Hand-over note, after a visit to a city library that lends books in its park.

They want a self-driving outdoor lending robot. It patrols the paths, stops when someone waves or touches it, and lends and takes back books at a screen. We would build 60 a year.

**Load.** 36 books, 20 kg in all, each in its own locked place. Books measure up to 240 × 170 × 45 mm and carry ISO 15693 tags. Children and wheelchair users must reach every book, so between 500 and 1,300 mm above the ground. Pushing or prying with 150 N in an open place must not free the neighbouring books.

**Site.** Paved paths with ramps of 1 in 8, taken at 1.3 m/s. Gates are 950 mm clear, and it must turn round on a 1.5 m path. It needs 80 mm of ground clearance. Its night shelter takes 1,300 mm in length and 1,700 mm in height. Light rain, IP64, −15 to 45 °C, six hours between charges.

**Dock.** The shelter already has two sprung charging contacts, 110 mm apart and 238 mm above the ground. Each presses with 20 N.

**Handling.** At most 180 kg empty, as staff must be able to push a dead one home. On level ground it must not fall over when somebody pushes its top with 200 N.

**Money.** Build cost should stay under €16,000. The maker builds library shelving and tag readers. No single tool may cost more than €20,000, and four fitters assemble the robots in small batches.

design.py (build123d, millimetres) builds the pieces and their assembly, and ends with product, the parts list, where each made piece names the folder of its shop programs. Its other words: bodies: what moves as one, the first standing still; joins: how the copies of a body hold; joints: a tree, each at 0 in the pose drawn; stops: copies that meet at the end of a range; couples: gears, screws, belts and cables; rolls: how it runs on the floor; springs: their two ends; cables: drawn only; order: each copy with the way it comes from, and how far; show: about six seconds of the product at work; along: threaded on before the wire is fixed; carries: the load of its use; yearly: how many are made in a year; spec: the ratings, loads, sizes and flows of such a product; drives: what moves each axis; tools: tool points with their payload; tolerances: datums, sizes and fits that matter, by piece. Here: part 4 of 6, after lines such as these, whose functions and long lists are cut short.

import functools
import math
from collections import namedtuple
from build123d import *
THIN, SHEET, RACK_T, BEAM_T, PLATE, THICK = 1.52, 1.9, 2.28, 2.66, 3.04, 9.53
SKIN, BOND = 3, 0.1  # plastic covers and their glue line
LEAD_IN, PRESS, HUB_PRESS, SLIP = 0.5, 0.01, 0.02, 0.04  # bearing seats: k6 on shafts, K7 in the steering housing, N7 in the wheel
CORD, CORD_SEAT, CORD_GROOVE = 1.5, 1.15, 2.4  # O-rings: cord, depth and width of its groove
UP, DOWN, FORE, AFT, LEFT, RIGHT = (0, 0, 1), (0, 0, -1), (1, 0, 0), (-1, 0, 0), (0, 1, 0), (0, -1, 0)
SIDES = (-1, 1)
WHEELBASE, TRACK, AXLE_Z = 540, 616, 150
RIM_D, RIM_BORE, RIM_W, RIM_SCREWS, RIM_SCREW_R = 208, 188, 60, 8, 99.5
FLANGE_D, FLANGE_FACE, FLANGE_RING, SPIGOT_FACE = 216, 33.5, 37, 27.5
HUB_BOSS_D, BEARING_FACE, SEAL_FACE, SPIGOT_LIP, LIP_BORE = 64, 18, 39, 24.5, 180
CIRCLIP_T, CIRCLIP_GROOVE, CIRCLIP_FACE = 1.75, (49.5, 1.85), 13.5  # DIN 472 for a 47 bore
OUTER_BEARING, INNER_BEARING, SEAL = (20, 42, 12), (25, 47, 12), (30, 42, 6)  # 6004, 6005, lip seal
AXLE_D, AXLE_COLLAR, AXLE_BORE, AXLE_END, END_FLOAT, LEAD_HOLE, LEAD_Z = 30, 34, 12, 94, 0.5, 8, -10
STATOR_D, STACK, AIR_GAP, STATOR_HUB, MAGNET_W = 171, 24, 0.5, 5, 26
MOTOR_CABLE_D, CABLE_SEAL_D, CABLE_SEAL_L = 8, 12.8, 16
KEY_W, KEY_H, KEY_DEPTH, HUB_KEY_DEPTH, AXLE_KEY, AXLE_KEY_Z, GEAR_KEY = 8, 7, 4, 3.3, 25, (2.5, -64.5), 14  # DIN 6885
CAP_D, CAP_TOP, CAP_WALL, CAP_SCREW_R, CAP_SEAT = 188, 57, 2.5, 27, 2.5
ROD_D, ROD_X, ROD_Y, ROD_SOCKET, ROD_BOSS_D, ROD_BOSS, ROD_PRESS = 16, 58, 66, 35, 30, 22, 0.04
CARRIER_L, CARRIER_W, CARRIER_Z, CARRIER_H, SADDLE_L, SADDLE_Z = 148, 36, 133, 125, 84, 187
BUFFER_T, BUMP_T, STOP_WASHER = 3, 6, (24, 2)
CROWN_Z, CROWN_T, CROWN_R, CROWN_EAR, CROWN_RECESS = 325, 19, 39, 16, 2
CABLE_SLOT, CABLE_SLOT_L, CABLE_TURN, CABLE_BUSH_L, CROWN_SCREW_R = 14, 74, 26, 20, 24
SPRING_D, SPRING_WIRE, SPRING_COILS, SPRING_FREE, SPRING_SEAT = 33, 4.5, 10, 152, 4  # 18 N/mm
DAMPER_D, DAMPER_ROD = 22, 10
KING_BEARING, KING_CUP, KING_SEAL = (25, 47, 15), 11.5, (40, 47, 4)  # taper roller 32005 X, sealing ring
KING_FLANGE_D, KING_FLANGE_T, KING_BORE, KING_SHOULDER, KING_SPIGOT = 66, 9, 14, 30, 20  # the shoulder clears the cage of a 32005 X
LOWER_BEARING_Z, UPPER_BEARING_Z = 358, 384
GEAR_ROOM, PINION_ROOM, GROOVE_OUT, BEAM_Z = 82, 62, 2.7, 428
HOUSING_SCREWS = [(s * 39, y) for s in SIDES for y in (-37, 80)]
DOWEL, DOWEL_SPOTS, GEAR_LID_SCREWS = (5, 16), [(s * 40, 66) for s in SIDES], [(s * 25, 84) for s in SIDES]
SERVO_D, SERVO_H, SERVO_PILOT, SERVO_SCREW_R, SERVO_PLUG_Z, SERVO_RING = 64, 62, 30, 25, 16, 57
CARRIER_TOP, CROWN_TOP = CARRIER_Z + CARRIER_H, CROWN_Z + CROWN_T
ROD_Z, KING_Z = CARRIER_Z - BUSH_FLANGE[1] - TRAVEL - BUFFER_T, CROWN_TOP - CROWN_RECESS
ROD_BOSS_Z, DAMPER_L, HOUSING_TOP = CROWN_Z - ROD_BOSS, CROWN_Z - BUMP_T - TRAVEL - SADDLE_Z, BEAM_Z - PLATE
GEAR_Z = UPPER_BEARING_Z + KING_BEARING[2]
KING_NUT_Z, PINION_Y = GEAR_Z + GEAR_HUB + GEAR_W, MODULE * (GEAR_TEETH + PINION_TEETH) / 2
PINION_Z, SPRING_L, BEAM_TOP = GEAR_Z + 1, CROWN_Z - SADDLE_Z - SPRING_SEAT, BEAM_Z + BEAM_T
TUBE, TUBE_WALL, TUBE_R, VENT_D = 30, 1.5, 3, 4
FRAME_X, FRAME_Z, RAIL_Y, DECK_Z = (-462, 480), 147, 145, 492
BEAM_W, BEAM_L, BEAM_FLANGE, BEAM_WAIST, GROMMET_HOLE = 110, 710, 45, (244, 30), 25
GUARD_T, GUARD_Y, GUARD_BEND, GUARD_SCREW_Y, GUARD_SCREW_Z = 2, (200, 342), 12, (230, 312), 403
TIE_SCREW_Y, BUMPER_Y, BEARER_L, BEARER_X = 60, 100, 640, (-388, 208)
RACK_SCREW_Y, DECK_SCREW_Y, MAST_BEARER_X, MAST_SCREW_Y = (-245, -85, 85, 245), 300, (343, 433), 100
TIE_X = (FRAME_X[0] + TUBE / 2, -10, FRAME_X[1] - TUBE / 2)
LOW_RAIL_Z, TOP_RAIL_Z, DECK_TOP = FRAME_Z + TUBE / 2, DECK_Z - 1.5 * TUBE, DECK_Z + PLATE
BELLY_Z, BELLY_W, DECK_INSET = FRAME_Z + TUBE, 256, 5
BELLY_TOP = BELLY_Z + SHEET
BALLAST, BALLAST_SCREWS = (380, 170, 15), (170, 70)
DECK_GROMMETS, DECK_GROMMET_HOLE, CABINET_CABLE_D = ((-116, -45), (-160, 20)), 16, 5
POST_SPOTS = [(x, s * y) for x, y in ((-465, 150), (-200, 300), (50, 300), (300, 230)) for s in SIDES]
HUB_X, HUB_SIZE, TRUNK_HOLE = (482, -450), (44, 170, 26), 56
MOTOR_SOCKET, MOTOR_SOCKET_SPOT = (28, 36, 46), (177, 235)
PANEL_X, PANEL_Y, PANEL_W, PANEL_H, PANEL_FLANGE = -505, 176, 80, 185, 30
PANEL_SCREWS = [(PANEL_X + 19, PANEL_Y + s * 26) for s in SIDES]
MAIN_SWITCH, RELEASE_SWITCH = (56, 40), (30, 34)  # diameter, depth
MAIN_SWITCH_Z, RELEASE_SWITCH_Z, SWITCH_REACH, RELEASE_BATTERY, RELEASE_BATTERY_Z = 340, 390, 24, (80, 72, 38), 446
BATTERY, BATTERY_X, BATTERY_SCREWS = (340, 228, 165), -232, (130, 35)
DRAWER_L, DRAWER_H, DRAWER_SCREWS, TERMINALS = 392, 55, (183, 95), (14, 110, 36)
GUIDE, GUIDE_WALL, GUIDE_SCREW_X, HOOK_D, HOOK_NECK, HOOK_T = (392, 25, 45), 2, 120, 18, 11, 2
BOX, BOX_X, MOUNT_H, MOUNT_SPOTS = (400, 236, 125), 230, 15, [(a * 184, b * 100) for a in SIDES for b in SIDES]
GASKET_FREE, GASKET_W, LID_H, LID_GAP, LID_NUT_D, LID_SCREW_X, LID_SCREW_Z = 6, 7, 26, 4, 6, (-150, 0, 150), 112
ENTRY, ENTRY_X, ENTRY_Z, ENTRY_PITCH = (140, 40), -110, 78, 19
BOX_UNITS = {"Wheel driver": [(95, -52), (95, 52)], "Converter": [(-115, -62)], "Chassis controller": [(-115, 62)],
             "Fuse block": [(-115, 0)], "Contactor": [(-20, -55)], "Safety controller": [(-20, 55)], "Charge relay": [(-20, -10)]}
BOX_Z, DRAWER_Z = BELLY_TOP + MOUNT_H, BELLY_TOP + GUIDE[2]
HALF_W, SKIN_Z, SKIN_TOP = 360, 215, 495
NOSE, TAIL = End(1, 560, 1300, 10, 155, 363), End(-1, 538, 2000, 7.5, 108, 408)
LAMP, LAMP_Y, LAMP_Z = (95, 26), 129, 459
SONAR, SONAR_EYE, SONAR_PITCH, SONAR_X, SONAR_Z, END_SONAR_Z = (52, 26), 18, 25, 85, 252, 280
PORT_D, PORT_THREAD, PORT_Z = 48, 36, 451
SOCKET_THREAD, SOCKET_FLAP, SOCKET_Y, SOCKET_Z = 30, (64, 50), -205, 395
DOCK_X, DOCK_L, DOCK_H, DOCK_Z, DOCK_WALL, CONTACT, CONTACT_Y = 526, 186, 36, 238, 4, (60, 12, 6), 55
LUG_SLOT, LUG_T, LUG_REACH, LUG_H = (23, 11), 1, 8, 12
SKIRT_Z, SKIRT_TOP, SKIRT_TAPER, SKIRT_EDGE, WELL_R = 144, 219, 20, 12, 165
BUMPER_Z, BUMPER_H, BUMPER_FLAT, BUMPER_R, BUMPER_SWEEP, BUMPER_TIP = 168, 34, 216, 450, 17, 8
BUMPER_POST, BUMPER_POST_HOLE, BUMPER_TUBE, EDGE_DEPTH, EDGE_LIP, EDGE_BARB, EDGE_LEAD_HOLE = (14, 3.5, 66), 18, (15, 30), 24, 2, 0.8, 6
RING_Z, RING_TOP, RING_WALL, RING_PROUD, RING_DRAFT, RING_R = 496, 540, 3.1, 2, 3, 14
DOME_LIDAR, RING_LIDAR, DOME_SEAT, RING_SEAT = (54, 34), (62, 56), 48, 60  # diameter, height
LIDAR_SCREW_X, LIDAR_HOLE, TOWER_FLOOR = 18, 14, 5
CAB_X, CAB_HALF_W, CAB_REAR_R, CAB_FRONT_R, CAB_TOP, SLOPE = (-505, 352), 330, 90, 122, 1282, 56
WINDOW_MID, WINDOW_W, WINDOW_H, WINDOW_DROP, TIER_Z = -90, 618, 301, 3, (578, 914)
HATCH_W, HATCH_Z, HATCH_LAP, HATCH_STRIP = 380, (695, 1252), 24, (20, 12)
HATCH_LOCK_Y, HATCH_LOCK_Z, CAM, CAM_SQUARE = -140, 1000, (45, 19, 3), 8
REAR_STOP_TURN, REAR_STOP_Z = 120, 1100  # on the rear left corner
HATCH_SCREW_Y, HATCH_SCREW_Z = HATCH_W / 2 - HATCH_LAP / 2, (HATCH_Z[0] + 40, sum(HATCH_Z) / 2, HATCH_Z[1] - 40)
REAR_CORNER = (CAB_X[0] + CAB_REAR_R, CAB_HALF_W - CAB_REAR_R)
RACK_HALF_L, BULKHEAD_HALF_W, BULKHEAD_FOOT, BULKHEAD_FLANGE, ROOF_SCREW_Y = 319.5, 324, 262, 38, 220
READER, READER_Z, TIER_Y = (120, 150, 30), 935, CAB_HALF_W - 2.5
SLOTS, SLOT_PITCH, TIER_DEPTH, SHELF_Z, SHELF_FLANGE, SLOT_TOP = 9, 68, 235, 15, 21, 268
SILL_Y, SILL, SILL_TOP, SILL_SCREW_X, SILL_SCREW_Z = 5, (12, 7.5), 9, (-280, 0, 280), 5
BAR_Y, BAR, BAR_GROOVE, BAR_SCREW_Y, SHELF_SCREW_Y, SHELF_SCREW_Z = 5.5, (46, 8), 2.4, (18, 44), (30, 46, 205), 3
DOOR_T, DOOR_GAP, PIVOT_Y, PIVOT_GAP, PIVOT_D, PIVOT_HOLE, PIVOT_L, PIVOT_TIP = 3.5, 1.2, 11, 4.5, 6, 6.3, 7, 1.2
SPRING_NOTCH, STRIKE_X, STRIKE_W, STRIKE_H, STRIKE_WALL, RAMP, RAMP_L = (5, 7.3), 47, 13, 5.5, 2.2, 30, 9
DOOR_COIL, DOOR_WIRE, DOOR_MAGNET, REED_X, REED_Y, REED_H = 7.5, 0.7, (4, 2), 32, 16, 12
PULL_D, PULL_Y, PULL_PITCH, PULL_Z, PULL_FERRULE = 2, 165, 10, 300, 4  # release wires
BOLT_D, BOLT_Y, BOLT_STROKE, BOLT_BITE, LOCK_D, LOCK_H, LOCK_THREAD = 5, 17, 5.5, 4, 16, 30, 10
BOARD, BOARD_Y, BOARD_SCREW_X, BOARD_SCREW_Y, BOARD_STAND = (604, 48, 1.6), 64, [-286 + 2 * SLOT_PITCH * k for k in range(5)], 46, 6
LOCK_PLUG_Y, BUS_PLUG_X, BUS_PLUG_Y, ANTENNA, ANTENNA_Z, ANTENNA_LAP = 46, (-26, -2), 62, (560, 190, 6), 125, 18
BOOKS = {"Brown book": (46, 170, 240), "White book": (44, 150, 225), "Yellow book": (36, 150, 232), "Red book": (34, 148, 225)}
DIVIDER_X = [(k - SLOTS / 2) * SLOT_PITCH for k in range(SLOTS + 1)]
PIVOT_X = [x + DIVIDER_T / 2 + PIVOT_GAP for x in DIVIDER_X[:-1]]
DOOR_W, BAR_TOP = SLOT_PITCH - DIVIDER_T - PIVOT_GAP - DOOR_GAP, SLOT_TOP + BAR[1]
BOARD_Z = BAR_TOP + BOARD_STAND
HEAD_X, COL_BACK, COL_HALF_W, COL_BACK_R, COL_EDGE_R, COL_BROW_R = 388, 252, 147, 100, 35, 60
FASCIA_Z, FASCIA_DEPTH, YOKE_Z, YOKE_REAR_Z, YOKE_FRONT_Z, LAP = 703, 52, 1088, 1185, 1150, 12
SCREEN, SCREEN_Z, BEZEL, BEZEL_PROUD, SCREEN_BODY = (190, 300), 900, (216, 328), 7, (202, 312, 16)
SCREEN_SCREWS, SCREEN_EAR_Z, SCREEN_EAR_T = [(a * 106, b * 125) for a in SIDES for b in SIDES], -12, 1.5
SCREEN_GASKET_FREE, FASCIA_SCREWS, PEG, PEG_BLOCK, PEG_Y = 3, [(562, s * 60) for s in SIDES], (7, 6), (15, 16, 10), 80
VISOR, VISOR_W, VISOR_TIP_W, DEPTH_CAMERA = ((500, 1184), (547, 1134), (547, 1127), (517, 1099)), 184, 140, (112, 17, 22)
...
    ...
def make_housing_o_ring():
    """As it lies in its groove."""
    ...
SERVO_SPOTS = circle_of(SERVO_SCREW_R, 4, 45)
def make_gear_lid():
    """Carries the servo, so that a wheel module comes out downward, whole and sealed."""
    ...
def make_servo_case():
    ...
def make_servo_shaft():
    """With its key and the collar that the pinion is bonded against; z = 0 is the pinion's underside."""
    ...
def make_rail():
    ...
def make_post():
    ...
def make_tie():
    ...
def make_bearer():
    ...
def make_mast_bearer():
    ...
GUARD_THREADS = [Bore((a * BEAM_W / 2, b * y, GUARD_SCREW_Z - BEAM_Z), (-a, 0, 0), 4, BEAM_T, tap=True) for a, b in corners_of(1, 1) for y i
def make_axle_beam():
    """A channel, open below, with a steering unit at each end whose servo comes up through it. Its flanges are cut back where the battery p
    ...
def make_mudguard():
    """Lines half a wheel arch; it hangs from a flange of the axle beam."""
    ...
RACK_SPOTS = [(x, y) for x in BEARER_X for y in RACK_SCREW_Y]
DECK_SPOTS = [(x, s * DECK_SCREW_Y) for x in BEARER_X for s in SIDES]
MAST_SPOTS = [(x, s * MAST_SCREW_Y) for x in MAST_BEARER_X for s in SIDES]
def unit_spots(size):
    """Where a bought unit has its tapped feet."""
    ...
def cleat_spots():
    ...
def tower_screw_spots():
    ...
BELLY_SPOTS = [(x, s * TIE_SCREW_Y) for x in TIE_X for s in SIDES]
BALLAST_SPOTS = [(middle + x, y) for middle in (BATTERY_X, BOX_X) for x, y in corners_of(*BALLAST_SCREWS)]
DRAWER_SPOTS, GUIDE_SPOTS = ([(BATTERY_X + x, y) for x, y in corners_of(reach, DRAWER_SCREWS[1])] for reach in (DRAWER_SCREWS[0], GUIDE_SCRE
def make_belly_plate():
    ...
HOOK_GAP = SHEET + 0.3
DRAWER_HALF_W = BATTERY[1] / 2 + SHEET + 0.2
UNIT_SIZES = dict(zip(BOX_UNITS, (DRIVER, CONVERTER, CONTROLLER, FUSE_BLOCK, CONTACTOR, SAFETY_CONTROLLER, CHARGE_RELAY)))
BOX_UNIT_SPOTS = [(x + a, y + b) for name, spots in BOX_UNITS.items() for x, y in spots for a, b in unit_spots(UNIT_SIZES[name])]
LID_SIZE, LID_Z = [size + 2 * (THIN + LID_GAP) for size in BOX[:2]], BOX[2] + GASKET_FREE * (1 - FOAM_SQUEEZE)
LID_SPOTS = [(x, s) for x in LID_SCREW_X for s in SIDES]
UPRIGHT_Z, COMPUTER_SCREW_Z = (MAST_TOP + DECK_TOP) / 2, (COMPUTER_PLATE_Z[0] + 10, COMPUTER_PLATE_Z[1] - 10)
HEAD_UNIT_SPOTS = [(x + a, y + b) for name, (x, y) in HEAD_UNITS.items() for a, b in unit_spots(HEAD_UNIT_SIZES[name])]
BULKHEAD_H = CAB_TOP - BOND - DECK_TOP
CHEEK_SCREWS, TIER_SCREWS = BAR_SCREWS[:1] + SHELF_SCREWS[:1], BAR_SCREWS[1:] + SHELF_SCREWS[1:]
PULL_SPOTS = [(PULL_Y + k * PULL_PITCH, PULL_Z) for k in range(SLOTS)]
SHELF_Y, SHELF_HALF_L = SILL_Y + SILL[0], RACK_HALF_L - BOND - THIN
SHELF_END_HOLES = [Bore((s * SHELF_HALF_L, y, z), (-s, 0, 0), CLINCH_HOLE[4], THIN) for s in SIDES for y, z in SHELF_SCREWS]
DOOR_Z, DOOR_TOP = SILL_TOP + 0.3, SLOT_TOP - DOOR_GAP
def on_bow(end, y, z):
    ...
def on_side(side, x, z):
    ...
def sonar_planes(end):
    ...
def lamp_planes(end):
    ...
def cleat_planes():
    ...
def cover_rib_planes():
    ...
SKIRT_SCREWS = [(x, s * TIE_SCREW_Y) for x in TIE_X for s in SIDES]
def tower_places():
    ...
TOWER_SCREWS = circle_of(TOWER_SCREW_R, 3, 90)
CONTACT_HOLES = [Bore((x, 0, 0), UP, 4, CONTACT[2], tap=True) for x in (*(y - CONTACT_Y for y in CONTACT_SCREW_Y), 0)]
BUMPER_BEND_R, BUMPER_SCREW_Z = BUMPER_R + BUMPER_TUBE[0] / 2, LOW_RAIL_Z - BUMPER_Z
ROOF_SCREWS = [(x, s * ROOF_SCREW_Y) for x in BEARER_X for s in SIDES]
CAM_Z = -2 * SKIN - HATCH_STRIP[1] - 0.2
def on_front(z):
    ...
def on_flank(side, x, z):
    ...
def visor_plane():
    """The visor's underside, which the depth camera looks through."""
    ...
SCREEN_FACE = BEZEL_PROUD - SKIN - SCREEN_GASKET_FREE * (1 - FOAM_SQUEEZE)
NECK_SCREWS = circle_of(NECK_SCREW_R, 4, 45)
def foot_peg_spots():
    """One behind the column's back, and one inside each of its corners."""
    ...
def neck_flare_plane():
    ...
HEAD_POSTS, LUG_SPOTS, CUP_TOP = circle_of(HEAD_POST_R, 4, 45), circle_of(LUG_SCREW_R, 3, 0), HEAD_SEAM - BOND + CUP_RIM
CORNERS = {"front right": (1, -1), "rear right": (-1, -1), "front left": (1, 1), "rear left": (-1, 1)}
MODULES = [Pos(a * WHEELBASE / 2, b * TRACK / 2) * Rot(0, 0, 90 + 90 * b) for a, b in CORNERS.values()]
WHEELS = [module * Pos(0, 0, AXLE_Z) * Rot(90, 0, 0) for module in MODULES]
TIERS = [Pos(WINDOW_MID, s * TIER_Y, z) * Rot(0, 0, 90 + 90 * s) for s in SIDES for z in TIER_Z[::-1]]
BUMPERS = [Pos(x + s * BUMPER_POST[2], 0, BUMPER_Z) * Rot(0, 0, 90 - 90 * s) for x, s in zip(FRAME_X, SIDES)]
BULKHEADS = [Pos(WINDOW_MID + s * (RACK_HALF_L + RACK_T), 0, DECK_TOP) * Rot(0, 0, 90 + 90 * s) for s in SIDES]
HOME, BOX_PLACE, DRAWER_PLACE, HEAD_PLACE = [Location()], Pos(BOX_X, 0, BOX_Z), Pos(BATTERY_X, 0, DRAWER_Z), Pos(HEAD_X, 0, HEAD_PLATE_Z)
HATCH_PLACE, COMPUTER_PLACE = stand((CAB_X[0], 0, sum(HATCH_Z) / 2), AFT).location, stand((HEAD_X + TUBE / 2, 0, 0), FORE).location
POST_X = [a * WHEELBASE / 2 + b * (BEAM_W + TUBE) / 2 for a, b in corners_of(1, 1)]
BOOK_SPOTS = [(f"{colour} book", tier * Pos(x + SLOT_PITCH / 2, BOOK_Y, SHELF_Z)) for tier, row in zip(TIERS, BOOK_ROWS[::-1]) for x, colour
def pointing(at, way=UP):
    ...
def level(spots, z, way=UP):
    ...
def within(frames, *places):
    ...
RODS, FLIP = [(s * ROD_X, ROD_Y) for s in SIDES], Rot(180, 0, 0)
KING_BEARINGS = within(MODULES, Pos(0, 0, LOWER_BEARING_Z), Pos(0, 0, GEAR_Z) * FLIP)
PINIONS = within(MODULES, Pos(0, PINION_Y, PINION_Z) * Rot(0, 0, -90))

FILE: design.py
DOORS, LOCKS = within(TIERS, *[Pos(x, PIVOT_Y) for x in PIVOT_X]), within(TIERS, *[Pos(x + STRIKE_X, BOLT_Y, BAR_TOP) for x in PIVOT_X])
BUMPER_AXES = within(BUMPERS, *[pointing((0, s * BUMPER_Y, BUMPER_SCREW_Z), FORE) for s in SIDES])
CONTACTS = [stand((DOCK_X + DOCK_WALL, s * CONTACT_Y, DOCK_Z), FORE).location for s in SIDES]
LIDARS = [place * Pos(0, 0, seat) for place, seat in zip(tower_places(), (DOME_SEAT, RING_SEAT))]
SHOULDER_PANS = [Location(), Pos(2 * SHOULDER_X, 0) * Rot(0, 0, 180)]
HUBS, MOTOR_SOCKETS = [Pos(x, 0, DECK_Z) * FLIP for x in HUB_X], [Pos(a * MOTOR_SOCKET_SPOT[0], b * MOTOR_SOCKET_SPOT[1], DECK_Z) * FLIP for a, b in CORNERS.values()]
PANEL_PLACE, KEY_SWITCHES = stand((PANEL_X, PANEL_Y, DECK_Z), FORE).location, [stand((PANEL_X, PANEL_Y, z), AFT).location for z in (MAIN_SWITCH_Z, RELEASE_SWITCH_Z)]
RELEASE_BATTERY_PLACE, HATCH_LOCK_PLACE = PANEL_PLACE * Pos(0, RELEASE_BATTERY_Z - DECK_Z, SHEET), stand((CAB_X[0] - SKIN, HATCH_LOCK_Y, HATCH_LOCK_Z), AFT).location
BUTTONS = [on_flank(s, FITTING_X, BUTTON_Z).location for s in SIDES] + [facing(REAR_CORNER, CAB_REAR_R, REAR_STOP_TURN, REAR_STOP_Z).location]
BUTTON_GRIPS = (SKIN, SKIN, CAB_REAR_R - math.sqrt((CAB_REAR_R - SKIN) ** 2 - (BUTTON_NUT / 2 / cos(30)) ** 2))
ENTRIES = [BOX_PLACE * stand((ENTRY_X, s * BOX[1] / 2, ENTRY_Z), (0, s, 0)).location for s in SIDES]

SOCKET_WALL, COMPUTER_NUTS = on_bow(TAIL, SOCKET_Y, SOCKET_Z), within([COMPUTER_PLACE], *level([(s * MAST_Y, z) for s in SIDES for z in COMPUTER_SCREW_Z], 0))
READER_PLACE = stand((WINDOW_MID - RACK_HALF_L, 0, READER_Z), FORE).location

PLACES = {
    # frame
    "Rail": [Pos(sum(FRAME_X) / 2, s * RAIL_Y, z) for z in (LOW_RAIL_Z, TOP_RAIL_Z) for s in SIDES],
    "Tie": [Pos(x, 0, LOW_RAIL_Z) * Rot(0, 0, math.copysign(90, x)) for x in TIE_X],
    "Post": [Pos(x, s * RAIL_Y, (LOW_RAIL_Z + TOP_RAIL_Z) / 2) * Rot(0, 90, 0) for s in SIDES for x in POST_X],
    "Axle beam": [Pos(s * WHEELBASE / 2, 0, BEAM_Z) for s in SIDES],
    "Bearer": [Pos(x, 0, DECK_Z - TUBE / 2) * Rot(0, 0, 90) for x in BEARER_X],
    "Mast bearer": [Pos(x, 0, DECK_Z - TUBE / 2) * Rot(0, 0, 90) for x in MAST_BEARER_X],
    "Rivet nut": level(RACK_SPOTS + DECK_SPOTS + MAST_SPOTS, DECK_Z) + level(BELLY_SPOTS, BELLY_Z) + level(SKIRT_SCREWS, FRAME_Z, DOWN)
                 + within(BUMPER_AXES, Pos(0, 0, -BUMPER_POST[2])) + level(DRAWER_SPOTS, DRAWER_Z) + level(GUIDE_SPOTS, BELLY_TOP, DOWN) + COMPUTER_NUTS,
    "Grommet": within(MODULES, Pos(0, 0, HOUSING_TOP)),
    "Mudguard": [Pos(x, y) * Rot(0, 0, turn) for x, y in corners_of(WHEELBASE / 2, sum(GUARD_Y) / 2) for turn in (0, 180)],
    "Mudguard screw": [Pos(s * WHEELBASE / 2, 0, BEAM_Z) * pointing(hole.at, -Vector(hole.along)) * Pos(0, 0, GUARD_T) for s in SIDES for hole in GUARD_THREADS],
    # hub motors and wheels
    "Axle": WHEELS,
    "Axle key": within(WHEELS, *[floor.location * Rot(0, 0, 90) for floor in axle_keyways()]),
    "Cable seal": within(WHEELS, FLIP * Pos(0, 0, AXLE_END)),
    "Motor stator": WHEELS,
    "Encoder head": WHEELS,
    "Brake coil": WHEELS,
    "Brake disc": WHEELS,
    "Rim": WHEELS,
    "Motor magnet ring": within(WHEELS, Pos(0, 0, -MAGNET_W / 2)),
    "Tyre": WHEELS,
    "Inner cover": within(WHEELS, FLIP),
    "Inner bearing outer ring": within(WHEELS, FLIP * Pos(0, 0, BEARING_FACE)),
    "Inner bearing inner ring": within(WHEELS, FLIP * Pos(0, 0, BEARING_FACE)),
    "Circlip": within(WHEELS, FLIP * Pos(0, 0, BEARING_FACE - CIRCLIP_T)),
    "Lip seal": within(WHEELS, FLIP * Pos(0, 0, SEAL_FACE - LEAD_IN - SEAL[2])),
    "Encoder ring": within(WHEELS, FLIP * Pos(0, 0, SPIGOT_FACE - ENCODER_H)),
    "Rim O-ring": within(WHEELS, *[Pos(0, 0, s * (RIM_W - CORD_SEAT) / 2) for s in SIDES]),
    "Outer cover": WHEELS,
    "Outer bearing outer ring": within(WHEELS, Pos(0, 0, BEARING_FACE)),
    "Outer bearing inner ring": within(WHEELS, Pos(0, 0, BEARING_FACE)),
    "Brake hub": WHEELS,
    "Brake screw, thread lock": within(WHEELS, *level(BRAKE_SPOTS, FLANGE_FACE)),
    "Cover screw, thread lock": within(WHEELS, *within([Location(), FLIP], *level(RIM_SPOTS, FLANGE_FACE))),
    "Seal sleeve": within(WHEELS, FLIP * Pos(0, 0, RIM_W / 2)),
    "Wheel cap": WHEELS,
    "Wheel cap screw": within(WHEELS, *level(CAP_SPOTS, FLANGE_FACE + CAP_SEAT)),
    # forks
    "Carrier": MODULES,
    "Linear bush": within(MODULES, *level(RODS, CARRIER_Z, DOWN), *level(RODS, CARRIER_TOP)),
    "Axle nut": within(WHEELS, FLIP * Pos(0, 0, CARRIER_FAR)),
    "Damper body": within(MODULES, Pos(0, ROD_Y, SADDLE_Z)),
    "Damper rod": within(MODULES, Pos(0, ROD_Y, CROWN_Z)),
    "Bump stop": within(MODULES, Pos(0, ROD_Y, CROWN_Z - BUMP_T)),
    "Damper nut": within(MODULES, Pos(0, ROD_Y, CROWN_TOP)),
    "Suspension spring": within(MODULES, Pos(0, ROD_Y, SADDLE_Z + SPRING_SEAT)),
    "Guide rod": within(MODULES, *level(RODS, ROD_Z)),
    "Rebound buffer": within(MODULES, *level(RODS, ROD_Z)),
    "Stop washer": within(MODULES, *level(RODS, ROD_Z, DOWN)),
    "Rod screw, thread lock": within(MODULES, *level(RODS, CROWN_TOP), *level(RODS, ROD_Z - STOP_WASHER[1], DOWN)),
    "Crown": MODULES,
    "Crown screw, thread lock": within(MODULES, *level(CROWN_SPOTS, CROWN_Z + CROWN_BORE_DEPTH, DOWN)),
    # steering
    "Kingpin": MODULES,
    "Kingpin bearing outer ring": KING_BEARINGS,
    "Kingpin bearing inner ring": KING_BEARINGS,
    "Kingpin spacer": within(MODULES, Pos(0, 0, UPPER_BEARING_Z - SPACER_L)),
    "Kingpin seal": within(MODULES, Pos(0, 0, HOUSING_Z + LEAD_IN)),
    "Steering housing": MODULES,
    "Housing O-ring": within(MODULES, Pos(0, 0, HOUSING_TOP - CORD_SEAT / 2)),
    "Dowel": within(MODULES, *level(DOWEL_SPOTS, HOUSING_TOP - DOWEL_SEATS[0].depth)),
    "Gear key": within(MODULES, stand((0, KEY_DEPTH - KING_BEARING[0] / 2, KING_KEY_Z), RIGHT).location * Rot(0, 0, 90)),
    "Steering gear": within(MODULES, Pos(0, 0, GEAR_Z) * Rot(0, 0, -90)),
    "Kingpin nut": within(MODULES, Pos(0, 0, KING_NUT_Z)),
    "Cable bush": within(MODULES, Pos(0, 0, KING_TOP)),
    "Gear lid": within(MODULES, Pos(0, 0, HOUSING_TOP)),
    "Gear lid screw, thread lock": within(MODULES, *level(GEAR_LID_SCREWS, BEAM_Z)),
    "Steering servo case": within(MODULES, Pos(0, PINION_Y, BEAM_Z)),
    "Steering servo shaft": PINIONS,
    "Servo O-ring": within(MODULES, Pos(0, PINION_Y, BEAM_Z + CORD_SEAT / 2)),
    "Pinion": PINIONS,
    "Servo screw, thread lock": within(MODULES, *level([(x, PINION_Y + y) for x, y in SERVO_SPOTS], HOUSING_TOP, DOWN)),
    "Housing screw, thread lock": within(MODULES, *level(HOUSING_SCREWS, BEAM_TOP)),
    # battery and electronics
    "Belly plate": [Pos(0, 0, BELLY_Z)],
    "Belly screw": level(BELLY_SPOTS, BELLY_TOP),
    "Mount nut": level([(BOX_X + x, y) for x, y in MOUNT_SPOTS], BELLY_Z, DOWN) + level(BALLAST_SPOTS, BELLY_TOP),
    "Ballast": [Pos(x, 0, BELLY_Z - BALLAST[2]) for x in (BATTERY_X, BOX_X)],
    "Ballast screw": level(BALLAST_SPOTS, BELLY_Z - BALLAST[2], DOWN),
    "Drawer guide": [Pos(BATTERY_X, s * DRAWER_SCREWS[1], BELLY_TOP) for s in SIDES],
    "Guide screw": level(GUIDE_SPOTS, BELLY_Z, DOWN),
    "Drawer hook": level(DRAWER_SPOTS[2:], DRAWER_Z),
    "Hook screw": level(DRAWER_SPOTS[2:], DRAWER_Z + HOOK_GAP + HOOK_T),
    "Rubber mount": within([BOX_PLACE], *level(MOUNT_SPOTS, -MOUNT_H)),
    "Electronics box": [BOX_PLACE],
    "Box end": [BOX_PLACE * stand((s * (BOX[0] / 2 - SHEET), 0, 0), (s, 0, 0)).location for s in SIDES],
    "Lid nut": [BOX_PLACE * pointing((x, s * BOX[1] / 2, LID_SCREW_Z), (0, s, 0)) for x, s in LID_SPOTS],
    "Mount screw": within([BOX_PLACE], *level(MOUNT_SPOTS, SHEET)),
    **{name: [BOX_PLACE * Pos(x, y, SHEET) for x, y in spots] for name, spots in BOX_UNITS.items()},
    "Unit screw": within([BOX_PLACE], *level(BOX_UNIT_SPOTS, 0, DOWN)),
    "Right cable entry": ENTRIES[:1],
    "Left cable entry": ENTRIES[1:],
    "Box lid": [BOX_PLACE * Pos(0, 0, LID_Z)],
    "Lid gasket": [BOX_PLACE * Pos(0, 0, LID_Z - GASKET_FREE)],
    "Lid screw": [BOX_PLACE * pointing((x, s * LID_SIZE[1] / 2, LID_SCREW_Z), (0, s, 0)) for x, s in LID_SPOTS],
    "Battery drawer": [DRAWER_PLACE],
    "Battery": [DRAWER_PLACE * Pos(0, 0, SHEET)],
    "Battery screw": [DRAWER_PLACE * pointing((a * BATTERY_SCREWS[0], b * DRAWER_HALF_W, BATTERY_SCREWS[1] + SHEET), (0, b, 0)) for a, b in corners_of(1, 1)],
    "Drawer screw": level(DRAWER_SPOTS[:2], DRAWER_Z + SHEET),
    # deck and mast
    "Deck": [Pos(0, 0, DECK_Z)],
    "Deck screw": level(DECK_SPOTS, DECK_TOP),
    "Sensor hub": HUBS,
    "Motor socket": MOTOR_SOCKETS,
    "Hub screw": within(HUBS, *level(unit_spots(HUB_SIZE), -PLATE, DOWN)) + within(MOTOR_SOCKETS, *level(unit_spots(MOTOR_SOCKET), -PLATE, DOWN)),
    "Deck nut": level(POST_SPOTS, DECK_Z, DOWN),
    "Deck standoff": level(POST_SPOTS, DECK_TOP),
    "Deck grommet": level(DECK_GROMMETS, DECK_Z),
    "Switch panel": [PANEL_PLACE],
    "Panel nut": level(PANEL_SCREWS, DECK_Z - SHEET, DOWN),
    "Panel screw": level(PANEL_SCREWS, DECK_TOP),
    "Main switch": KEY_SWITCHES[:1],
    "Brake release switch": KEY_SWITCHES[1:],
    "Release battery": [RELEASE_BATTERY_PLACE],
    "Release battery screw": within([RELEASE_BATTERY_PLACE], *level(unit_spots(RELEASE_BATTERY), -SHEET, DOWN)),
    "Mast foot": [Pos(HEAD_X, 0, DECK_TOP)],
    "Upright": [Pos(HEAD_X, s * MAST_Y, UPRIGHT_Z) * Rot(0, -90, 0) for s in SIDES],
    "Mast head": [Pos(HEAD_X, 0, MAST_TOP - THICK)],
    "Trunk grommet": [Pos(HEAD_X, 0, DECK_TOP + THICK), Pos(HEAD_X, 0, MAST_TOP - THICK) * FLIP],
    "Mast screw": level(MAST_SPOTS, DECK_TOP + THICK),
    "Computer plate": [COMPUTER_PLACE],
    "Computer": [COMPUTER_PLACE * Pos(0, z, SHEET) for z in COMPUTER_Z],
    "Computer screw": within([COMPUTER_PLACE * Pos(0, z) for z in COMPUTER_Z], *level(corners_of(VESA / 2, VESA / 2), 0, DOWN)),
    "Computer plate screw": within(COMPUTER_NUTS, Pos(0, 0, SHEET)),
    # chassis covers
    "Skirt": HOME,
    "Skirt screw": level(SKIRT_SCREWS, SKIRT_Z, DOWN),
    "Bumper post": within(BUMPER_AXES, Pos(0, 0, -BUMPER_POST[2])),
    "Bumper bar": BUMPERS,
    "Safety edge": BUMPERS,
    "Bumper screw": within(BUMPER_AXES, Pos(0, 0, TUBE_WALL)),
    "Side cover": [stand((0, y, 0), RIGHT).location for y in (SKIN - HALF_W, HALF_W)],
    "Nose cover": HOME,
    "Tail cover": HOME,
    "Nose band": HOME,
    "Tail band": HOME,
    "Cleat": [wall.location for wall in cleat_planes()],
    "Cover rib": [wall.location for wall in cover_rib_planes()],
    "Cleat screw": level(cleat_spots(), DECK_TOP),
    "Ultrasonic sensor": sonar_planes(NOSE) + sonar_planes(TAIL) + [on_side(b, a * SONAR_X, SONAR_Z).location * Rot(0, 0, 90) for b in SIDES for a in SIDES],
    "Side camera": [on_side(s, 0, PORT_Z).location for s in SIDES],
    "Camera nut": [on_side(s, 0, PORT_Z).offset(-SKIN).location * FLIP for s in SIDES],
    "Headlamp": [wall.location for wall in lamp_planes(NOSE)],
    "Tail lamp": [wall.location for wall in lamp_planes(TAIL)],
    "Horn": [on_bow(NOSE, 0, LAMP_Z).location],
    "Charging socket": [SOCKET_WALL.location],
    "Socket nut": [SOCKET_WALL.offset(-SKIN - BOND).location * FLIP],
    "Dock block": [Pos(0, 0, DOCK_Z) * FLIP, Pos(0, 0, DOCK_Z)],
    "Dock contact": CONTACTS,
    "Contact screw": within(CONTACTS, *[pointing((hole.at[0], 0, -DOCK_WALL), DOWN) for hole in CONTACT_HOLES[:2]]),
    "Contact lug": within(CONTACTS, FLIP),
    "Terminal screw": within(CONTACTS, FLIP * Pos(0, 0, LUG_T)),
    "Deck cover": HOME,
    "Deck cover screw": level(POST_SPOTS, RING_TOP),
    "Blanking plug": level(cleat_spots(), RING_TOP),
    "Deck plug": level(tower_screw_spots(), DECK_Z, DOWN),
    "Foot seal": HOME,
    "Foot peg": level(foot_peg_spots(), RING_TOP),
    "Right tower": tower_places()[:1],
    "Left tower": tower_places()[1:],
    "Tower screw": within(tower_places(), *level(TOWER_SCREWS, -RING_WALL, DOWN)),
    "Dome lidar": LIDARS[:1],
    "Ring lidar": LIDARS[1:],
    "Lidar screw": within(LIDARS, *level([(s * LIDAR_SCREW_X, 0) for s in SIDES], -TOWER_FLOOR, DOWN)),
    # book rack
    "Bulkhead": BULKHEADS,
    "Bulkhead screw": level(RACK_SPOTS, DECK_TOP + RACK_T),
    "Roof nut": level(ROOF_SCREWS, DECK_TOP + BULKHEAD_H - RACK_T, DOWN),
    "RFID reader": [READER_PLACE],
    "Reader screw": within([READER_PLACE], *level(unit_spots(READER), -RACK_T, DOWN)),
    "Release knob": [pointing((BULKHEADS[0].position.X, *tuple((tier * Pos(0, y, z)).position)[1:]), AFT) for tier in TIERS for y, z in PULL_SPOTS],
    "Shelf": TIERS,
    "Sill": TIERS,
    "Sill nut": within(TIERS, *[pointing((x, SHELF_Y + THIN, SILL_SCREW_Z), LEFT) for x in SILL_SCREW_X]),
    "Shelf nut": within(TIERS, *[pointing(Vector(hole.at) + Vector(hole.along) * THIN, hole.along) for hole in SHELF_END_HOLES]),
    "Sill screw": within(TIERS, *[pointing((x, SILL_Y, SILL_SCREW_Z), RIGHT) for x in SILL_SCREW_X]),
    "RFID antenna": within(TIERS, stand((0, TIER_DEPTH, ANTENNA_Z), RIGHT).location),
    "Divider": within(TIERS, *[Pos(x, 0) for x in DIVIDER_X]),
    "Door spring": DOORS,
    "Door": DOORS,
    "Door magnet": within(DOORS, Pos(REED_X, REED_Y - PIVOT_Y, DOOR_TOP - DOOR_MAGNET[1])),
    "Lock bar": TIERS,
    "Lock solenoid": LOCKS,
    "Lock bolt": LOCKS,
    "Door contact": within(TIERS, *[Pos(x + REED_X, REED_Y, BAR_TOP) for x in PIVOT_X]),
    "Board standoff": within(TIERS, *level([(x, BOARD_SCREW_Y) for x in BOARD_SCREW_X], BAR_TOP)),
    "Tier board": within(TIERS, Pos(0, BOARD_Y, BOARD_Z)),
    "Board screw": within(TIERS, *level([(x, BOARD_SCREW_Y) for x in BOARD_SCREW_X], BOARD_Z + BOARD[2])),
    "Number strip": within(TIERS, stand((0, BAR_Y, SLOT_TOP), RIGHT).location),
    "Cheek": within(TIERS, *[stand((x, 0, 0), FORE).location for x in (-SHELF_HALF_L - THIN, SHELF_HALF_L)]),
    "Cheek screw": within(TIERS, *[pointing((s * (SHELF_HALF_L + THIN), y, z), (s, 0, 0)) for s in SIDES for y, z in CHEEK_SCREWS]),
    "Lock bar screw": within(TIERS, *[pointing((s * (RACK_HALF_L + RACK_T), y, z), (s, 0, 0)) for s in SIDES for y, z in TIER_SCREWS[:1]]),
    "Shelf screw": within(TIERS, *[pointing((s * (RACK_HALF_L + RACK_T), y, z), (s, 0, 0)) for s in SIDES for y, z in TIER_SCREWS[1:]]),
    **{name: [place for book, place in BOOK_SPOTS if book == name] for name in BOOKS},
    # cabinet shell
    "Cabinet wall": HOME,
    "Drip rail": TIERS,
    "Niche": HOME,
    "Roof": HOME,
    "Roof screw": level(ROOF_SCREWS, CAB_TOP + SKIN),
    "Hatch strip": [HATCH_PLACE * Pos(s * HATCH_SCREW_Y, 0, -SKIN) for s in SIDES],
    "Hatch": [HATCH_PLACE],
    "Hatch screw": within([HATCH_PLACE], *level([(s * HATCH_SCREW_Y, z - sum(HATCH_Z) / 2) for s in SIDES for z in HATCH_SCREW_Z], SKIN)),
    "Hatch lock": [HATCH_LOCK_PLACE],
    "Hatch cam": [HATCH_LOCK_PLACE * Pos(0, 0, CAM_Z)],
    "Cam screw": [HATCH_LOCK_PLACE * pointing((0, 0, CAM_Z - CAM[2]), DOWN)],
    # column and head
    "Column back": HOME,
    "Fascia": HOME,
    "Yoke": HOME,
    "Waist": HOME,
    "Touch screen": [on_front(SCREEN_Z).location],
    "Screen gasket": [on_front(SCREEN_Z).offset(SCREEN_FACE).location],
    "Fascia screw": level(FASCIA_SCREWS, FASCIA_Z - 4, DOWN),
    "Screen screw": within([on_front(SCREEN_Z).location], *level(SCREEN_SCREWS, SCREEN_EAR_Z - SCREEN_EAR_T, DOWN)),
    "Face camera": [on_front(FACE_CAMERA_Z).location],
    "Depth camera": [visor_plane().location],
    "Speaker": [on_flank(s, FITTING_X + 6, SPEAKER_Z).location for s in SIDES],
    "Card reader": [on_flank(-1, CARD_X, CARD_Z).location],
    "Power button": BUTTONS[:1],
    "Emergency stop button": BUTTONS[1:],
    "Button nut": [place * Pos(0, 0, -grip) * FLIP for place, grip in zip(BUTTONS, BUTTON_GRIPS)] + KEY_SWITCHES + [HATCH_LOCK_PLACE * Pos(0, 0, -SKIN) * FLIP],
    "Right shoulder": HOME,
    "Left shoulder": HOME,
    "Shoulder pan": SHOULDER_PANS,
    "Shoulder camera": within(SHOULDER_PANS, pointing((SHOULDER_X, -SHOULDER_CAMERA_Y, SHOULDER_Z - PAN_H), DOWN)),
    "Pan screw": within(SHOULDER_PANS, *level([(SHOULDER_X + x, -y) for x, y in SHOULDER_SCREWS], SHOULDER_Z - 5, DOWN)),
    "Neck": [Pos(HEAD_X, 0, NECK_Z)],
    "Neck flare": [neck_flare_plane().location],
    "Head cup": [Pos(HEAD_X, 0)],
    "Neck screw": within([Pos(HEAD_X, 0)], *level(NECK_SCREWS, NECK_TOP + FLOOR_T)),
    "Head plate": [HEAD_PLACE],
    **{name: [HEAD_PLACE * Pos(x, y, THIN)] for name, (x, y) in HEAD_UNITS.items()},
    "Head unit screw": within([HEAD_PLACE], *level(HEAD_UNIT_SPOTS, 0, DOWN)),
    "Head plate screw": within([HEAD_PLACE], *level(HEAD_POSTS, THIN)),
    "Dome": [Pos(HEAD_X, 0)],
    "Dome lug": [Pos(HEAD_X, 0) * Rot(0, 0, math.degrees(math.atan2(y, x))) for x, y in LUG_SPOTS],
    "Dome screw": within([Pos(HEAD_X, 0)], *level(LUG_SPOTS, CUP_TOP - CUP_RIM, DOWN)),
}


# ================================================================ cables
def spot(place, *point):
    return [round(v, 2) for v in (place * Pos(*point)).position]


def way_of(place, way):
    return [round(v, 4) for v in (place * Pos(*way)).position - place.position]


def run(d, *corners, body="frame"):
    """Points and directions along straight runs, with bends of 3.5 diameters' radius."""
    points = [Vector(*c) for c in corners]
    points = [p for p, last in zip(points, [None, *points]) if last is None or (p - last).length > 0.1]
    ways = [(b - a).normalized() for a, b in zip(points, points[1:])]
    stations = [(points[0], ways[0])]
    for point, before, after in zip(points[1:], ways, ways[1:]):
        back = 3.5 * d * tan(before.get_angle(after) / 2)
        stations += [(point - before * back, before), (point + after * back, after)]
    stations.append((points[-1], ways[-1]))
    stations = [s for s, last in zip(stations, [None, *stations]) if last is None or (s[0] - last[0]).length > 0.5]
    return [[body, [round(v, 2) for v in point], [round(v, 4) for v in way]] for point, way in stations]


def cable(d, *corners, body="frame", finish="black rubber", then=()):
    return {"d": d, "finish": finish, "through": run(d, *corners, body=body) + list(then)}


def terminal(name, dx=0, dy=0, k=0):
    """A point on top of a unit in the electronics box."""
    return spot(PLACES[name][k], dx, dy, UNIT_SIZES[name][2])


def out_of_box(start, side, column, row, reach, over=None):
    """From a terminal through one insert of a cable entry, to a corner so far from the middle; over: the height at which it crosses the others."""
    x, z = BOX_X + ENTRY_X + (column - 3) * ENTRY_PITCH, BOX_Z + ENTRY_Z + (row - 0.5) * ENTRY_PITCH
    return [*arch(start, (x, start[1], z), over or z), (x, side * reach, z)]


def onward(corners, *moves):
    """Adds square moves to a route; each names one axis and where it goes to."""
    corners = list(corners)
    for axis, value in moves:
        corners.append([value if name == axis else old for name, old in zip("xyz", corners[-1])])
    return corners


def arch(start, end, z):
    return [start, (*start[:2], z), (*end[:2], z), end]


def into(corners, place, back, lead=22):
    """Ends a route in the back of a device whose z points outward."""
    behind = spot(place, 0, 0, -back - lead)
    return [*corners, (*behind[:2], corners[-1][2]), behind, spot(place, 0, 0, -back)]


POWER, SAFETY = "#d9651e rubber", "#d8b400 rubber"
OVER_BEAM, UNDER_RAIL, HUB_Z = KING_TOP + 25, TOP_RAIL_Z - TUBE, DECK_Z - HUB_SIZE[2]
COMPUTER_X, COMPUTER_ENDS = HEAD_X + 40, [z + s * COMPUTER[0] / 2 for z in COMPUTER_Z for s in SIDES]
CABLES = []

for (corner, (end, side)), module, wheel in zip(CORNERS.items(), MODULES, WHEELS):
    fork, carrier_body, slot_way = f"{corner} fork", f"{corner} carrier", Vector(sin(CABLE_TURN), cos(CABLE_TURN))
    king_x, king_y, _ = spot(module, 0, 0, 0)
    route = out_of_box(terminal("Wheel driver", -60, side * (5 + end * 27), side > 0), side, 5 + (end > 0), 0, 175)
    loop = [(fork, (*tuple(slot_way * -2)[:2], CROWN_Z + 30), DOWN), (fork, (*tuple(slot_way * 24)[:2], CROWN_Z + 4.5), tuple(slot_way)), (fork, (*tuple(slot_way * 42)[:2], CROWN_Z + 4.5), tuple(slot_way)),
            (fork, (31, 72, CROWN_Z - 18), (0.1, 0.45, -0.89)), (fork, (30, 114, CROWN_Z - 80), (-0.1, 0.5, -0.86)), (carrier_body, (6, 134, AXLE_Z + 34), (-0.25, 0, -0.97)),
            (carrier_body, (0, AXLE_END + 6, AXLE_Z), RIGHT), (carrier_body, (0, 30, AXLE_Z), RIGHT)]
    socket_x, (near, far) = end * MOTOR_SOCKET_SPOT[0], (side * (MOTOR_SOCKET_SPOT[1] + s * MOTOR_SOCKET[1] / 2) for s in SIDES)
    CABLES.append(cable(MOTOR_CABLE_D, *onward(route, ("z", OVER_BEAM), ("x", socket_x), ("y", near)), finish=POWER))
    CABLES.append(cable(MOTOR_CABLE_D, *onward([(socket_x, far, OVER_BEAM)], ("y", king_y), ("x", king_x), ("z", BEAM_Z - 5)), finish=POWER,
                        then=[[body, spot(module, *point), way_of(module, way)] for body, point, way in loop]))
    phases = [(2.2, 2.3 * k, LEAD_Z - 1, [(2.3 * k, -62, LEAD_Z - 1)]) for k in (-1, 0, 1)]
    signal = LEAD_Z + 1.5
    for d, x, z, ends in (*phases, (2, 1.2, signal, [(1.2, -28, signal), (ENCODER_D / 2 + 10, -28, signal), (ENCODER_D / 2 + 10, -8, signal)]),
                          (2, -1.2, signal, [(-1.2, -43, signal), (-1.2, -43, STATOR_HUB)])):
        CABLES.append(cable(d, *[spot(wheel, *p) for p in ((x, z - LEAD_Z, -30), (x, z - LEAD_Z, z), *ends)], body=carrier_body))
    plug = spot(module, 0, PINION_Y + SERVO_D / 2 + 8, BEAM_Z + SERVO_PLUG_Z)
    route = out_of_box(terminal("Fuse block", 5 + ENTRY_PITCH * (end > 0), side * 12), side, 3 + (end > 0), end < 0, 188)
    CABLES.append(cable(6, *onward(route, ("z", plug[2]), ("x", plug[0]), ("y", plug[1]))))

# Supply, brake release and charging
MINUS, PLUS = (spot(PLACES["Battery"][0], BATTERY[0] / 2 + TERMINALS[0], s * 30, BATTERY[2] - TERMINALS[2]) for s in SIDES)
SWITCH_BACK, RELEASE_BACK = PANEL_X + MAIN_SWITCH[1], PANEL_X + RELEASE_SWITCH[1]
CABLES.append(cable(9, *onward(out_of_box(terminal("Fuse block", -33, -10), -1, 1, 0, 160), ("z", MINUS[2]), ("y", MINUS[1]), ("x", MINUS[0]))))
CABLES.append(cable(9, *onward([PLUS], ("x", -10), ("y", PANEL_Y), ("x", SWITCH_BACK)), finish=POWER))
CABLES.append(cable(9, *onward(out_of_box(terminal("Fuse block", -33, 10), 1, 1, 0, PANEL_Y), ("z", MAIN_SWITCH_Z - 14), ("x", SWITCH_BACK)), finish=POWER))
CABLES.append(cable(6, *onward(out_of_box(terminal("Safety controller", -14, -2), 1, 0, 0, PANEL_Y + 14, 308), ("z", 372), ("x", -390)),
                    (-430, PANEL_Y + 6, RELEASE_SWITCH_Z), (RELEASE_BACK, PANEL_Y + 6, RELEASE_SWITCH_Z), finish=SAFETY))
CABLES.append(cable(4, *onward([spot(RELEASE_BATTERY_PLACE, -6, -20, RELEASE_BATTERY[2])], ("x", -440), ("z", RELEASE_SWITCH_Z), ("x", RELEASE_BACK))))
CABLES.append(cable(8, *into(onward(out_of_box(terminal("Fuse block", -52, -10), -1, 0, 0, 185), ("x", 0), ("y", -125), ("x", -400), ("z", SOCKET_Z - 60)), PLACES["Charging socket"][0], 32, 30), finish=POWER))
for side, lug, colour in zip(SIDES, PLACES["Contact lug"], ("#b3261e rubber", "black rubber")):
    route, (x, y, z) = out_of_box(terminal("Charge relay", -14, side * 8), side, 2, 0, 140), spot(lug, LUG_REACH, 0, LUG_H)
    CABLES.append(cable(4, *onward(route, ("z", 340), ("y", y), ("x", 480), ("z", z), ("x", x)), finish=colour))

# Inside the box
for d, start, end, z in ((9, terminal("Fuse block", 50, -13), terminal("Contactor", -12, -18), 288), (9, terminal("Contactor", 12, 2), terminal("Fuse block", 50, 1), 296),
                         *((5, terminal("Fuse block", x, s * 13), terminal("Wheel driver", -x, -s * 39, s > 0), z) for s in SIDES for x, z in ((38, 308), (30, 315))),
                         (5, terminal("Fuse block", 14, 0), terminal("Charge relay", 4, 0), 246), (5, terminal("Fuse block", 0, 6), terminal("Charge relay", -4, -10), 275),
                         (3, terminal("Chassis controller", 22, -28), terminal("Charge relay", 16, 8), 252),
                         (3, terminal("Safety controller", 4, -42), terminal("Contactor", 4, 18), 256), (3, terminal("Chassis controller", -18, -20), terminal("Fuse block", -18, 10), 240),
                         (6, terminal("Fuse block", -10, -12), terminal("Converter", -8, -24), 253), (7, terminal("Converter", -22, 24), terminal("Chassis controller", -22, 18), 296),
                         (4, terminal("Chassis controller", 45, 16), terminal("Safety controller", -14, 18), 250), (3, terminal("Chassis controller", 35, 26), terminal("Wheel driver", 60, 36, 1), 296),
                         (3, terminal("Wheel driver", 62, -20, 1), terminal("Wheel driver", 62, 20), 248),
                         (5, terminal("Safety controller", 16, -36), terminal("Wheel driver", 44, 24), 254), (5, terminal("Safety controller", 16, 40), terminal("Wheel driver", 44, 38, 1), 254)):
    CABLES.append(cable(d, *arch(start, end, z), finish=POWER if d > 4 else "grey rubber"))

# Safety edges, front and rear, and the stop button on the cabinet's corner
for end, bumper, dy, column, way in ((NOSE, BUMPERS[1], 12, 5, [("z", 332)]), (TAIL, BUMPERS[0], -26, 3, [("z", 200), ("x", 10)])):
    route = out_of_box(terminal("Safety controller", 16, dy), 1, column, end.way > 0, 140)
    CABLES.append(cable(3, *onward(route, *way, ("y", 0), ("x", end.way * 495), ("z", BUMPER_Z), ("x", spot(bumper, -EDGE_LIP, 0, 0)[0])), finish=SAFETY))
route = onward(out_of_box(terminal("Safety controller", -4, -10), 1, 1, 1, 150, 317), ("z", 420), ("y", DECK_GROMMETS[1][1]), ("x", DECK_GROMMETS[1][0]))
CABLES.append(cable(CABINET_CABLE_D, *into(onward(route, ("z", REAR_STOP_Z), ("x", CAB_X[0] + 70)), BUTTONS[2], 34), finish=SAFETY))

# Sensor hubs, front and rear
SONAR_LEAD = Pos(SONAR_PITCH / 2, 0, BOND)
CABLES.append(cable(5, *onward(out_of_box(terminal("Chassis controller", -52, -20), -1, 0, 1, 150), ("z", 366), ("y", -72), ("x", HUB_X[0]), ("z", HUB_Z))))
CABLES.append(cable(5, *onward(out_of_box(terminal("Chassis controller", -52), 1, 0, 1, 150), ("z", 400), ("y", 112), ("z", 442), ("x", HUB_X[1]), ("y", 72), ("z", HUB_Z))))
for k, (hub_x, end) in enumerate(zip(HUB_X, (NOSE, TAIL))):
    sonars = [place * SONAR_LEAD for place in sonar_planes(end)]
    for y, place, back in (*zip((-60, 60, 8), sonars, [16] * 3), *zip((-48, 48), PLACES[("Headlamp", "Tail lamp")[k]], [20.5] * 2)):
        CABLES.append(cable(3, *into([(hub_x - 8 * end.way, y, HUB_Z), (hub_x - 8 * end.way, y, UNDER_RAIL)], place, back, 14)))
    for side in SIDES:
        inward = onward([(hub_x, side * 36, HUB_Z)], ("z", 448), ("x", end.way * SONAR_X), ("z", UNDER_RAIL))
        CABLES.append(cable(3, *into(inward, on_side(side, end.way * SONAR_X, SONAR_Z).location * Rot(0, 0, 90) * SONAR_LEAD, 16)))
for side, place in zip(SIDES, PLACES["Side camera"]):
    down = onward([(COMPUTER_X, side * 8, COMPUTER_ENDS[0])], ("z", COMPUTER_PLATE_Z[0] - 20), ("x", HEAD_X + 12), ("z", 440), ("x", 0), ("z", UNDER_RAIL))
    CABLES.append(cable(3, *into(down, place, 30)))
CABLES.append(cable(3, *onward([(HUB_X[0] + 14, 20, HUB_Z)], ("z", 436), ("x", 518), ("z", LAMP_Z), ("x", NOSE.apex - 27.5))))

# Trunk up the mast: supply of both computers, CAN, and the stop button's loop
for d, start, side, column, row, y, end_z in ((5, terminal("Converter", -2, -14), -1, 5, 1, -14, COMPUTER_ENDS[1]), (5, terminal("Converter", -23, -28), -1, 4, 1, -5, COMPUTER_ENDS[2]),
                                              (4, terminal("Chassis controller", -5, -26), 1, 4, 1, 5, COMPUTER_ENDS[1])):
    CABLES.append(cable(d, *onward(out_of_box(start, side, column, row, 142, 317), ("z", 375), ("y", y), ("x", HEAD_X - 8), ("z", sum(COMPUTER_Z) / 2), ("x", COMPUTER_X), ("z", end_z))))
CABLES.append(cable(5, *onward(out_of_box(terminal("Safety controller", 6, 38), 1, 6, 1, 142), ("z", 368), ("y", 14), ("x", FITTING_X), ("z", BUTTON_Z - 60), ("x", HEAD_X - 36), ("y", 88),
                               ("z", BUTTON_Z), ("x", FITTING_X), ("y", COL_HALF_W - SKIN - BOND - 34)), finish=SAFETY))
CABLES.append(cable(4, (COMPUTER_X, 45, COMPUTER_ENDS[1]), (COMPUTER_X, 45, COMPUTER_ENDS[2]), finish="grey rubber"))

# Column and head
def from_computer(dx, y, z):
    return [(COMPUTER_X + dx, y, COMPUTER_ENDS[3]), (COMPUTER_X + dx, y, z)]


CABLES.append(cable(4, *into(from_computer(6, 20, 1030), on_front(SCREEN_Z + 80).location, SCREEN_BODY[2] - SCREEN_FACE)))
CABLES.append(cable(3, *into(from_computer(6, 8, 1040), PLACES["Face camera"][0], SKIN + 14)))
CABLES.append(cable(3, *onward(from_computer(6, 0, 1164)), spot(PLACES["Depth camera"][0], 0, 0, -70), spot(PLACES["Depth camera"][0], 0, 0, -DEPTH_CAMERA[2])))
CABLES.append(cable(3, *onward(from_computer(6, -52, 1024), ("y", -98), ("z", CARD_Z), ("x", CARD_X), ("y", 21.5 - COL_HALF_W + SKIN))))
CABLES.append(cable(3, *onward(from_computer(-6, -52, 1030), ("y", -94), ("x", FITTING_X), ("z", BUTTON_Z), ("y", 34 - COL_HALF_W + SKIN + BOND))))
for side, speaker_place, camera, lidar, (unit_x, _), size in zip(SIDES, PLACES["Speaker"], PLACES["Shoulder camera"], LIDARS, HEAD_UNITS.values(), (GNSS, ROUTER)):
    CABLES.append(cable(3, *onward(from_computer(6, side * 42, SPEAKER_Z), ("y", side * 98), ("x", FITTING_X + 6), ("y", spot(speaker_place, 0, 0, -25.1)[1]))))
    CABLES.append(cable(3, *onward(from_computer(0, side * 32, SHOULDER_Z + 10), ("y", side * 105), ("x", SHOULDER_X), ("y", side * SHOULDER_CAMERA_Y), ("z", spot(camera, 0, 0, -18.1)[2]))))
    CABLES.append(cable(5, *arch((COMPUTER_X, side * 40, COMPUTER_ENDS[0]), spot(lidar, 0, 0, 0), RING_TOP - 20)))
    CABLES.append(cable(3, *onward(from_computer(-12, side * 14, 1080), ("x", HEAD_X - side * 4), ("z", HEAD_PLATE_Z + 16), ("x", HEAD_X + unit_x - side * size[0] / 2))))

# Cabinet: one bus from board to board and on to the reader, its coaxial leads, and the leads and release wire of each lock
BUS_ORDER, BUS_Z, BOARD_TOP = (1, 0, 2, 3), BAR_TOP + 34, BOARD_Z + BOARD[2]


def bus_end(k, plug):
    x = BUS_PLUG_X[plug]
    return [spot(TIERS[k], *p) for p in ((x, TIER_Y + DECK_GROMMETS[0][1], BUS_Z), (x, BUS_PLUG_Y, BUS_Z), (x, BUS_PLUG_Y, BOARD_TOP))]


first = bus_end(BUS_ORDER[0], 0)
CABLES.append(cable(CABINET_CABLE_D, *onward(out_of_box(terminal("Chassis controller", -14), 1, 2, 1, 160), ("z", 412), ("y", first[0][1]), ("x", first[0][0])), *first))
CABLES += [cable(CABINET_CABLE_D, *bus_end(a, 1)[::-1], *bus_end(b, 0)) for a, b in zip(BUS_ORDER, BUS_ORDER[1:])]
READER_FACE = WINDOW_MID - RACK_HALF_L + READER[2]
CABLES.append(cable(CABINET_CABLE_D, *onward(bus_end(BUS_ORDER[-1], 1)[::-1], ("z", READER_Z), ("y", 0), ("x", READER_FACE))))
for tier in TIERS:
    x, y, z = spot(tier, 0, TIER_DEPTH + 38, ANTENNA_Z)
    CABLES.append(cable(3, *onward([(READER_FACE, y, READER_Z + math.copysign(20, z - READER_Z))], ("x", READER_FACE + 40), ("z", z), ("x", x)), spot(tier, 0, TIER_DEPTH, ANTENNA_Z)))
for k, lock in enumerate(LOCKS):
    plug, (pull_y, pull_z) = (LOCK_PLUG_Y - BOLT_Y, BOARD_TOP - BAR_TOP), PULL_SPOTS[k % SLOTS]
    CABLES.append(cable(2.5, *[spot(lock, *p) for p in arch((0, 5, LOCK_H), (0, *plug), LOCK_H + 11)]))
    CABLES.append(cable(2, *[spot(lock, *p) for p in arch((REED_X - STRIKE_X, REED_Y - BOLT_Y, REED_H), (-3, *plug), LOCK_H - 4)]))
    wire = onward([(PIVOT_X[k % SLOTS] + STRIKE_X, BOLT_Y, BAR_TOP + LOCK_H)], ("z", BAR_TOP + LOCK_H + 16), ("y", pull_y), ("z", pull_z))
    wire = [spot(TIERS[k // SLOTS], *p) for p in wire]
    CABLES.append(cable(PULL_D, *onward(wire, ("x", BULKHEADS[0].position.X + PULL_FERRULE)), finish="#b3261e rubber"))


if __name__ == "__main__":
    rail = make_rail()
    tie = make_tie()
    post = make_post()
    axle_beam = make_axle_beam()
    bearer = make_bearer()
    mast_bearer = make_mast_bearer()
    rivet_nut = make_rivet_nut()
    grommet = make_grommet(GROMMET_HOLE, KING_SPIGOT - 0.6)
    mudguard = make_mudguard()
    mudguard_screw = make_washer_screw(make_button_screw(4, 8), 12)
    axle = make_axle()
    axle_key = make_key(AXLE_KEY)
    cable_seal = make_ribbed_bush(MOTOR_CABLE_D, AXLE_BORE, CABLE_SEAL_D, CABLE_SEAL_L)
    motor_stator = make_stator()
    encoder_head = make_encoder_head()
    brake_coil = make_brake_coil()
    brake_disc = make_brake_disc()
    rim = make_rim()
    motor_magnet_ring = make_ring(STATOR_D + 2 * AIR_GAP, RIM_BORE - BOND, MAGNET_W)
    tyre = make_tyre()
    inner_cover = make_inner_cover()
    inner_bearing_outer_ring = make_outer_ring(INNER_BEARING)
    inner_bearing_inner_ring = make_inner_ring(INNER_BEARING)
    circlip = make_circlip()
    lip_seal = make_ring(*SEAL, 0.3)
    encoder_ring = make_ring(HUB_BOSS_D + BOND, ENCODER_D, ENCODER_H)
    rim_o_ring = make_o_ring(RIM_BORE)
    outer_cover = make_outer_cover()
    outer_bearing_outer_ring = make_outer_ring(OUTER_BEARING)
    outer_bearing_inner_ring = make_inner_ring(OUTER_BEARING)
    brake_hub = make_brake_hub()
    brake_screw = make_washer_screw(make_button_screw(4, 12), 9)
    button_m4x12 = make_button_screw(4, 12)
    seal_sleeve = make_seal_sleeve()
    wheel_cap = make_wheel_cap()
    button_m3x10 = make_button_screw(3, 10)
    carrier = make_carrier()
    linear_bush = make_flanged_bush()
    lock_nut = make_lock_nut()
    damper_body = make_damper_body()
    damper_rod = make_damper_rod()
    bump_stop = make_ring(DAMPER_ROD - 0.4, DAMPER_D - 2, BUMP_T)
    damper_nut = make_nut(8, 13, 9.2)
    suspension_spring = make_suspension_spring()
    guide_rod = make_guide_rod()
    rebound_buffer = make_ring(ROD_D, STOP_WASHER[0], BUFFER_T)
    stop_washer = make_ring(8.4, *STOP_WASHER)
    button_m8x16 = make_button_screw(8, 16)
    crown = make_crown()
    cap_m6x20 = make_cap_screw(6, 20)
    kingpin = make_kingpin()
    kingpin_bearing_outer_ring = make_taper_cup()
    kingpin_bearing_inner_ring = make_taper_cone()
    kingpin_spacer = make_kingpin_spacer()
    kingpin_seal = make_ring(*KING_SEAL, 0.3)
    steering_housing = make_steering_housing()
    housing_o_ring = make_housing_o_ring()
    dowel = make_dowel()
    gear_key = make_key(GEAR_KEY, False)
    steering_gear = make_steering_gear()
    cable_bush = make_ribbed_bush(MOTOR_CABLE_D + 2, KING_BORE, KING_BORE + 0.8, CABLE_BUSH_L, 1.5)
    gear_lid = make_gear_lid()
    steering_servo_case = make_servo_case()
    steering_servo_shaft = make_servo_shaft()
    servo_o_ring = make_o_ring(SERVO_RING)
    pinion = make_pinion()
    cap_m4x12 = make_cap_screw(4, 12)
    button_m6x16 = make_button_screw(6, 16)
    belly_plate = make_belly_plate()
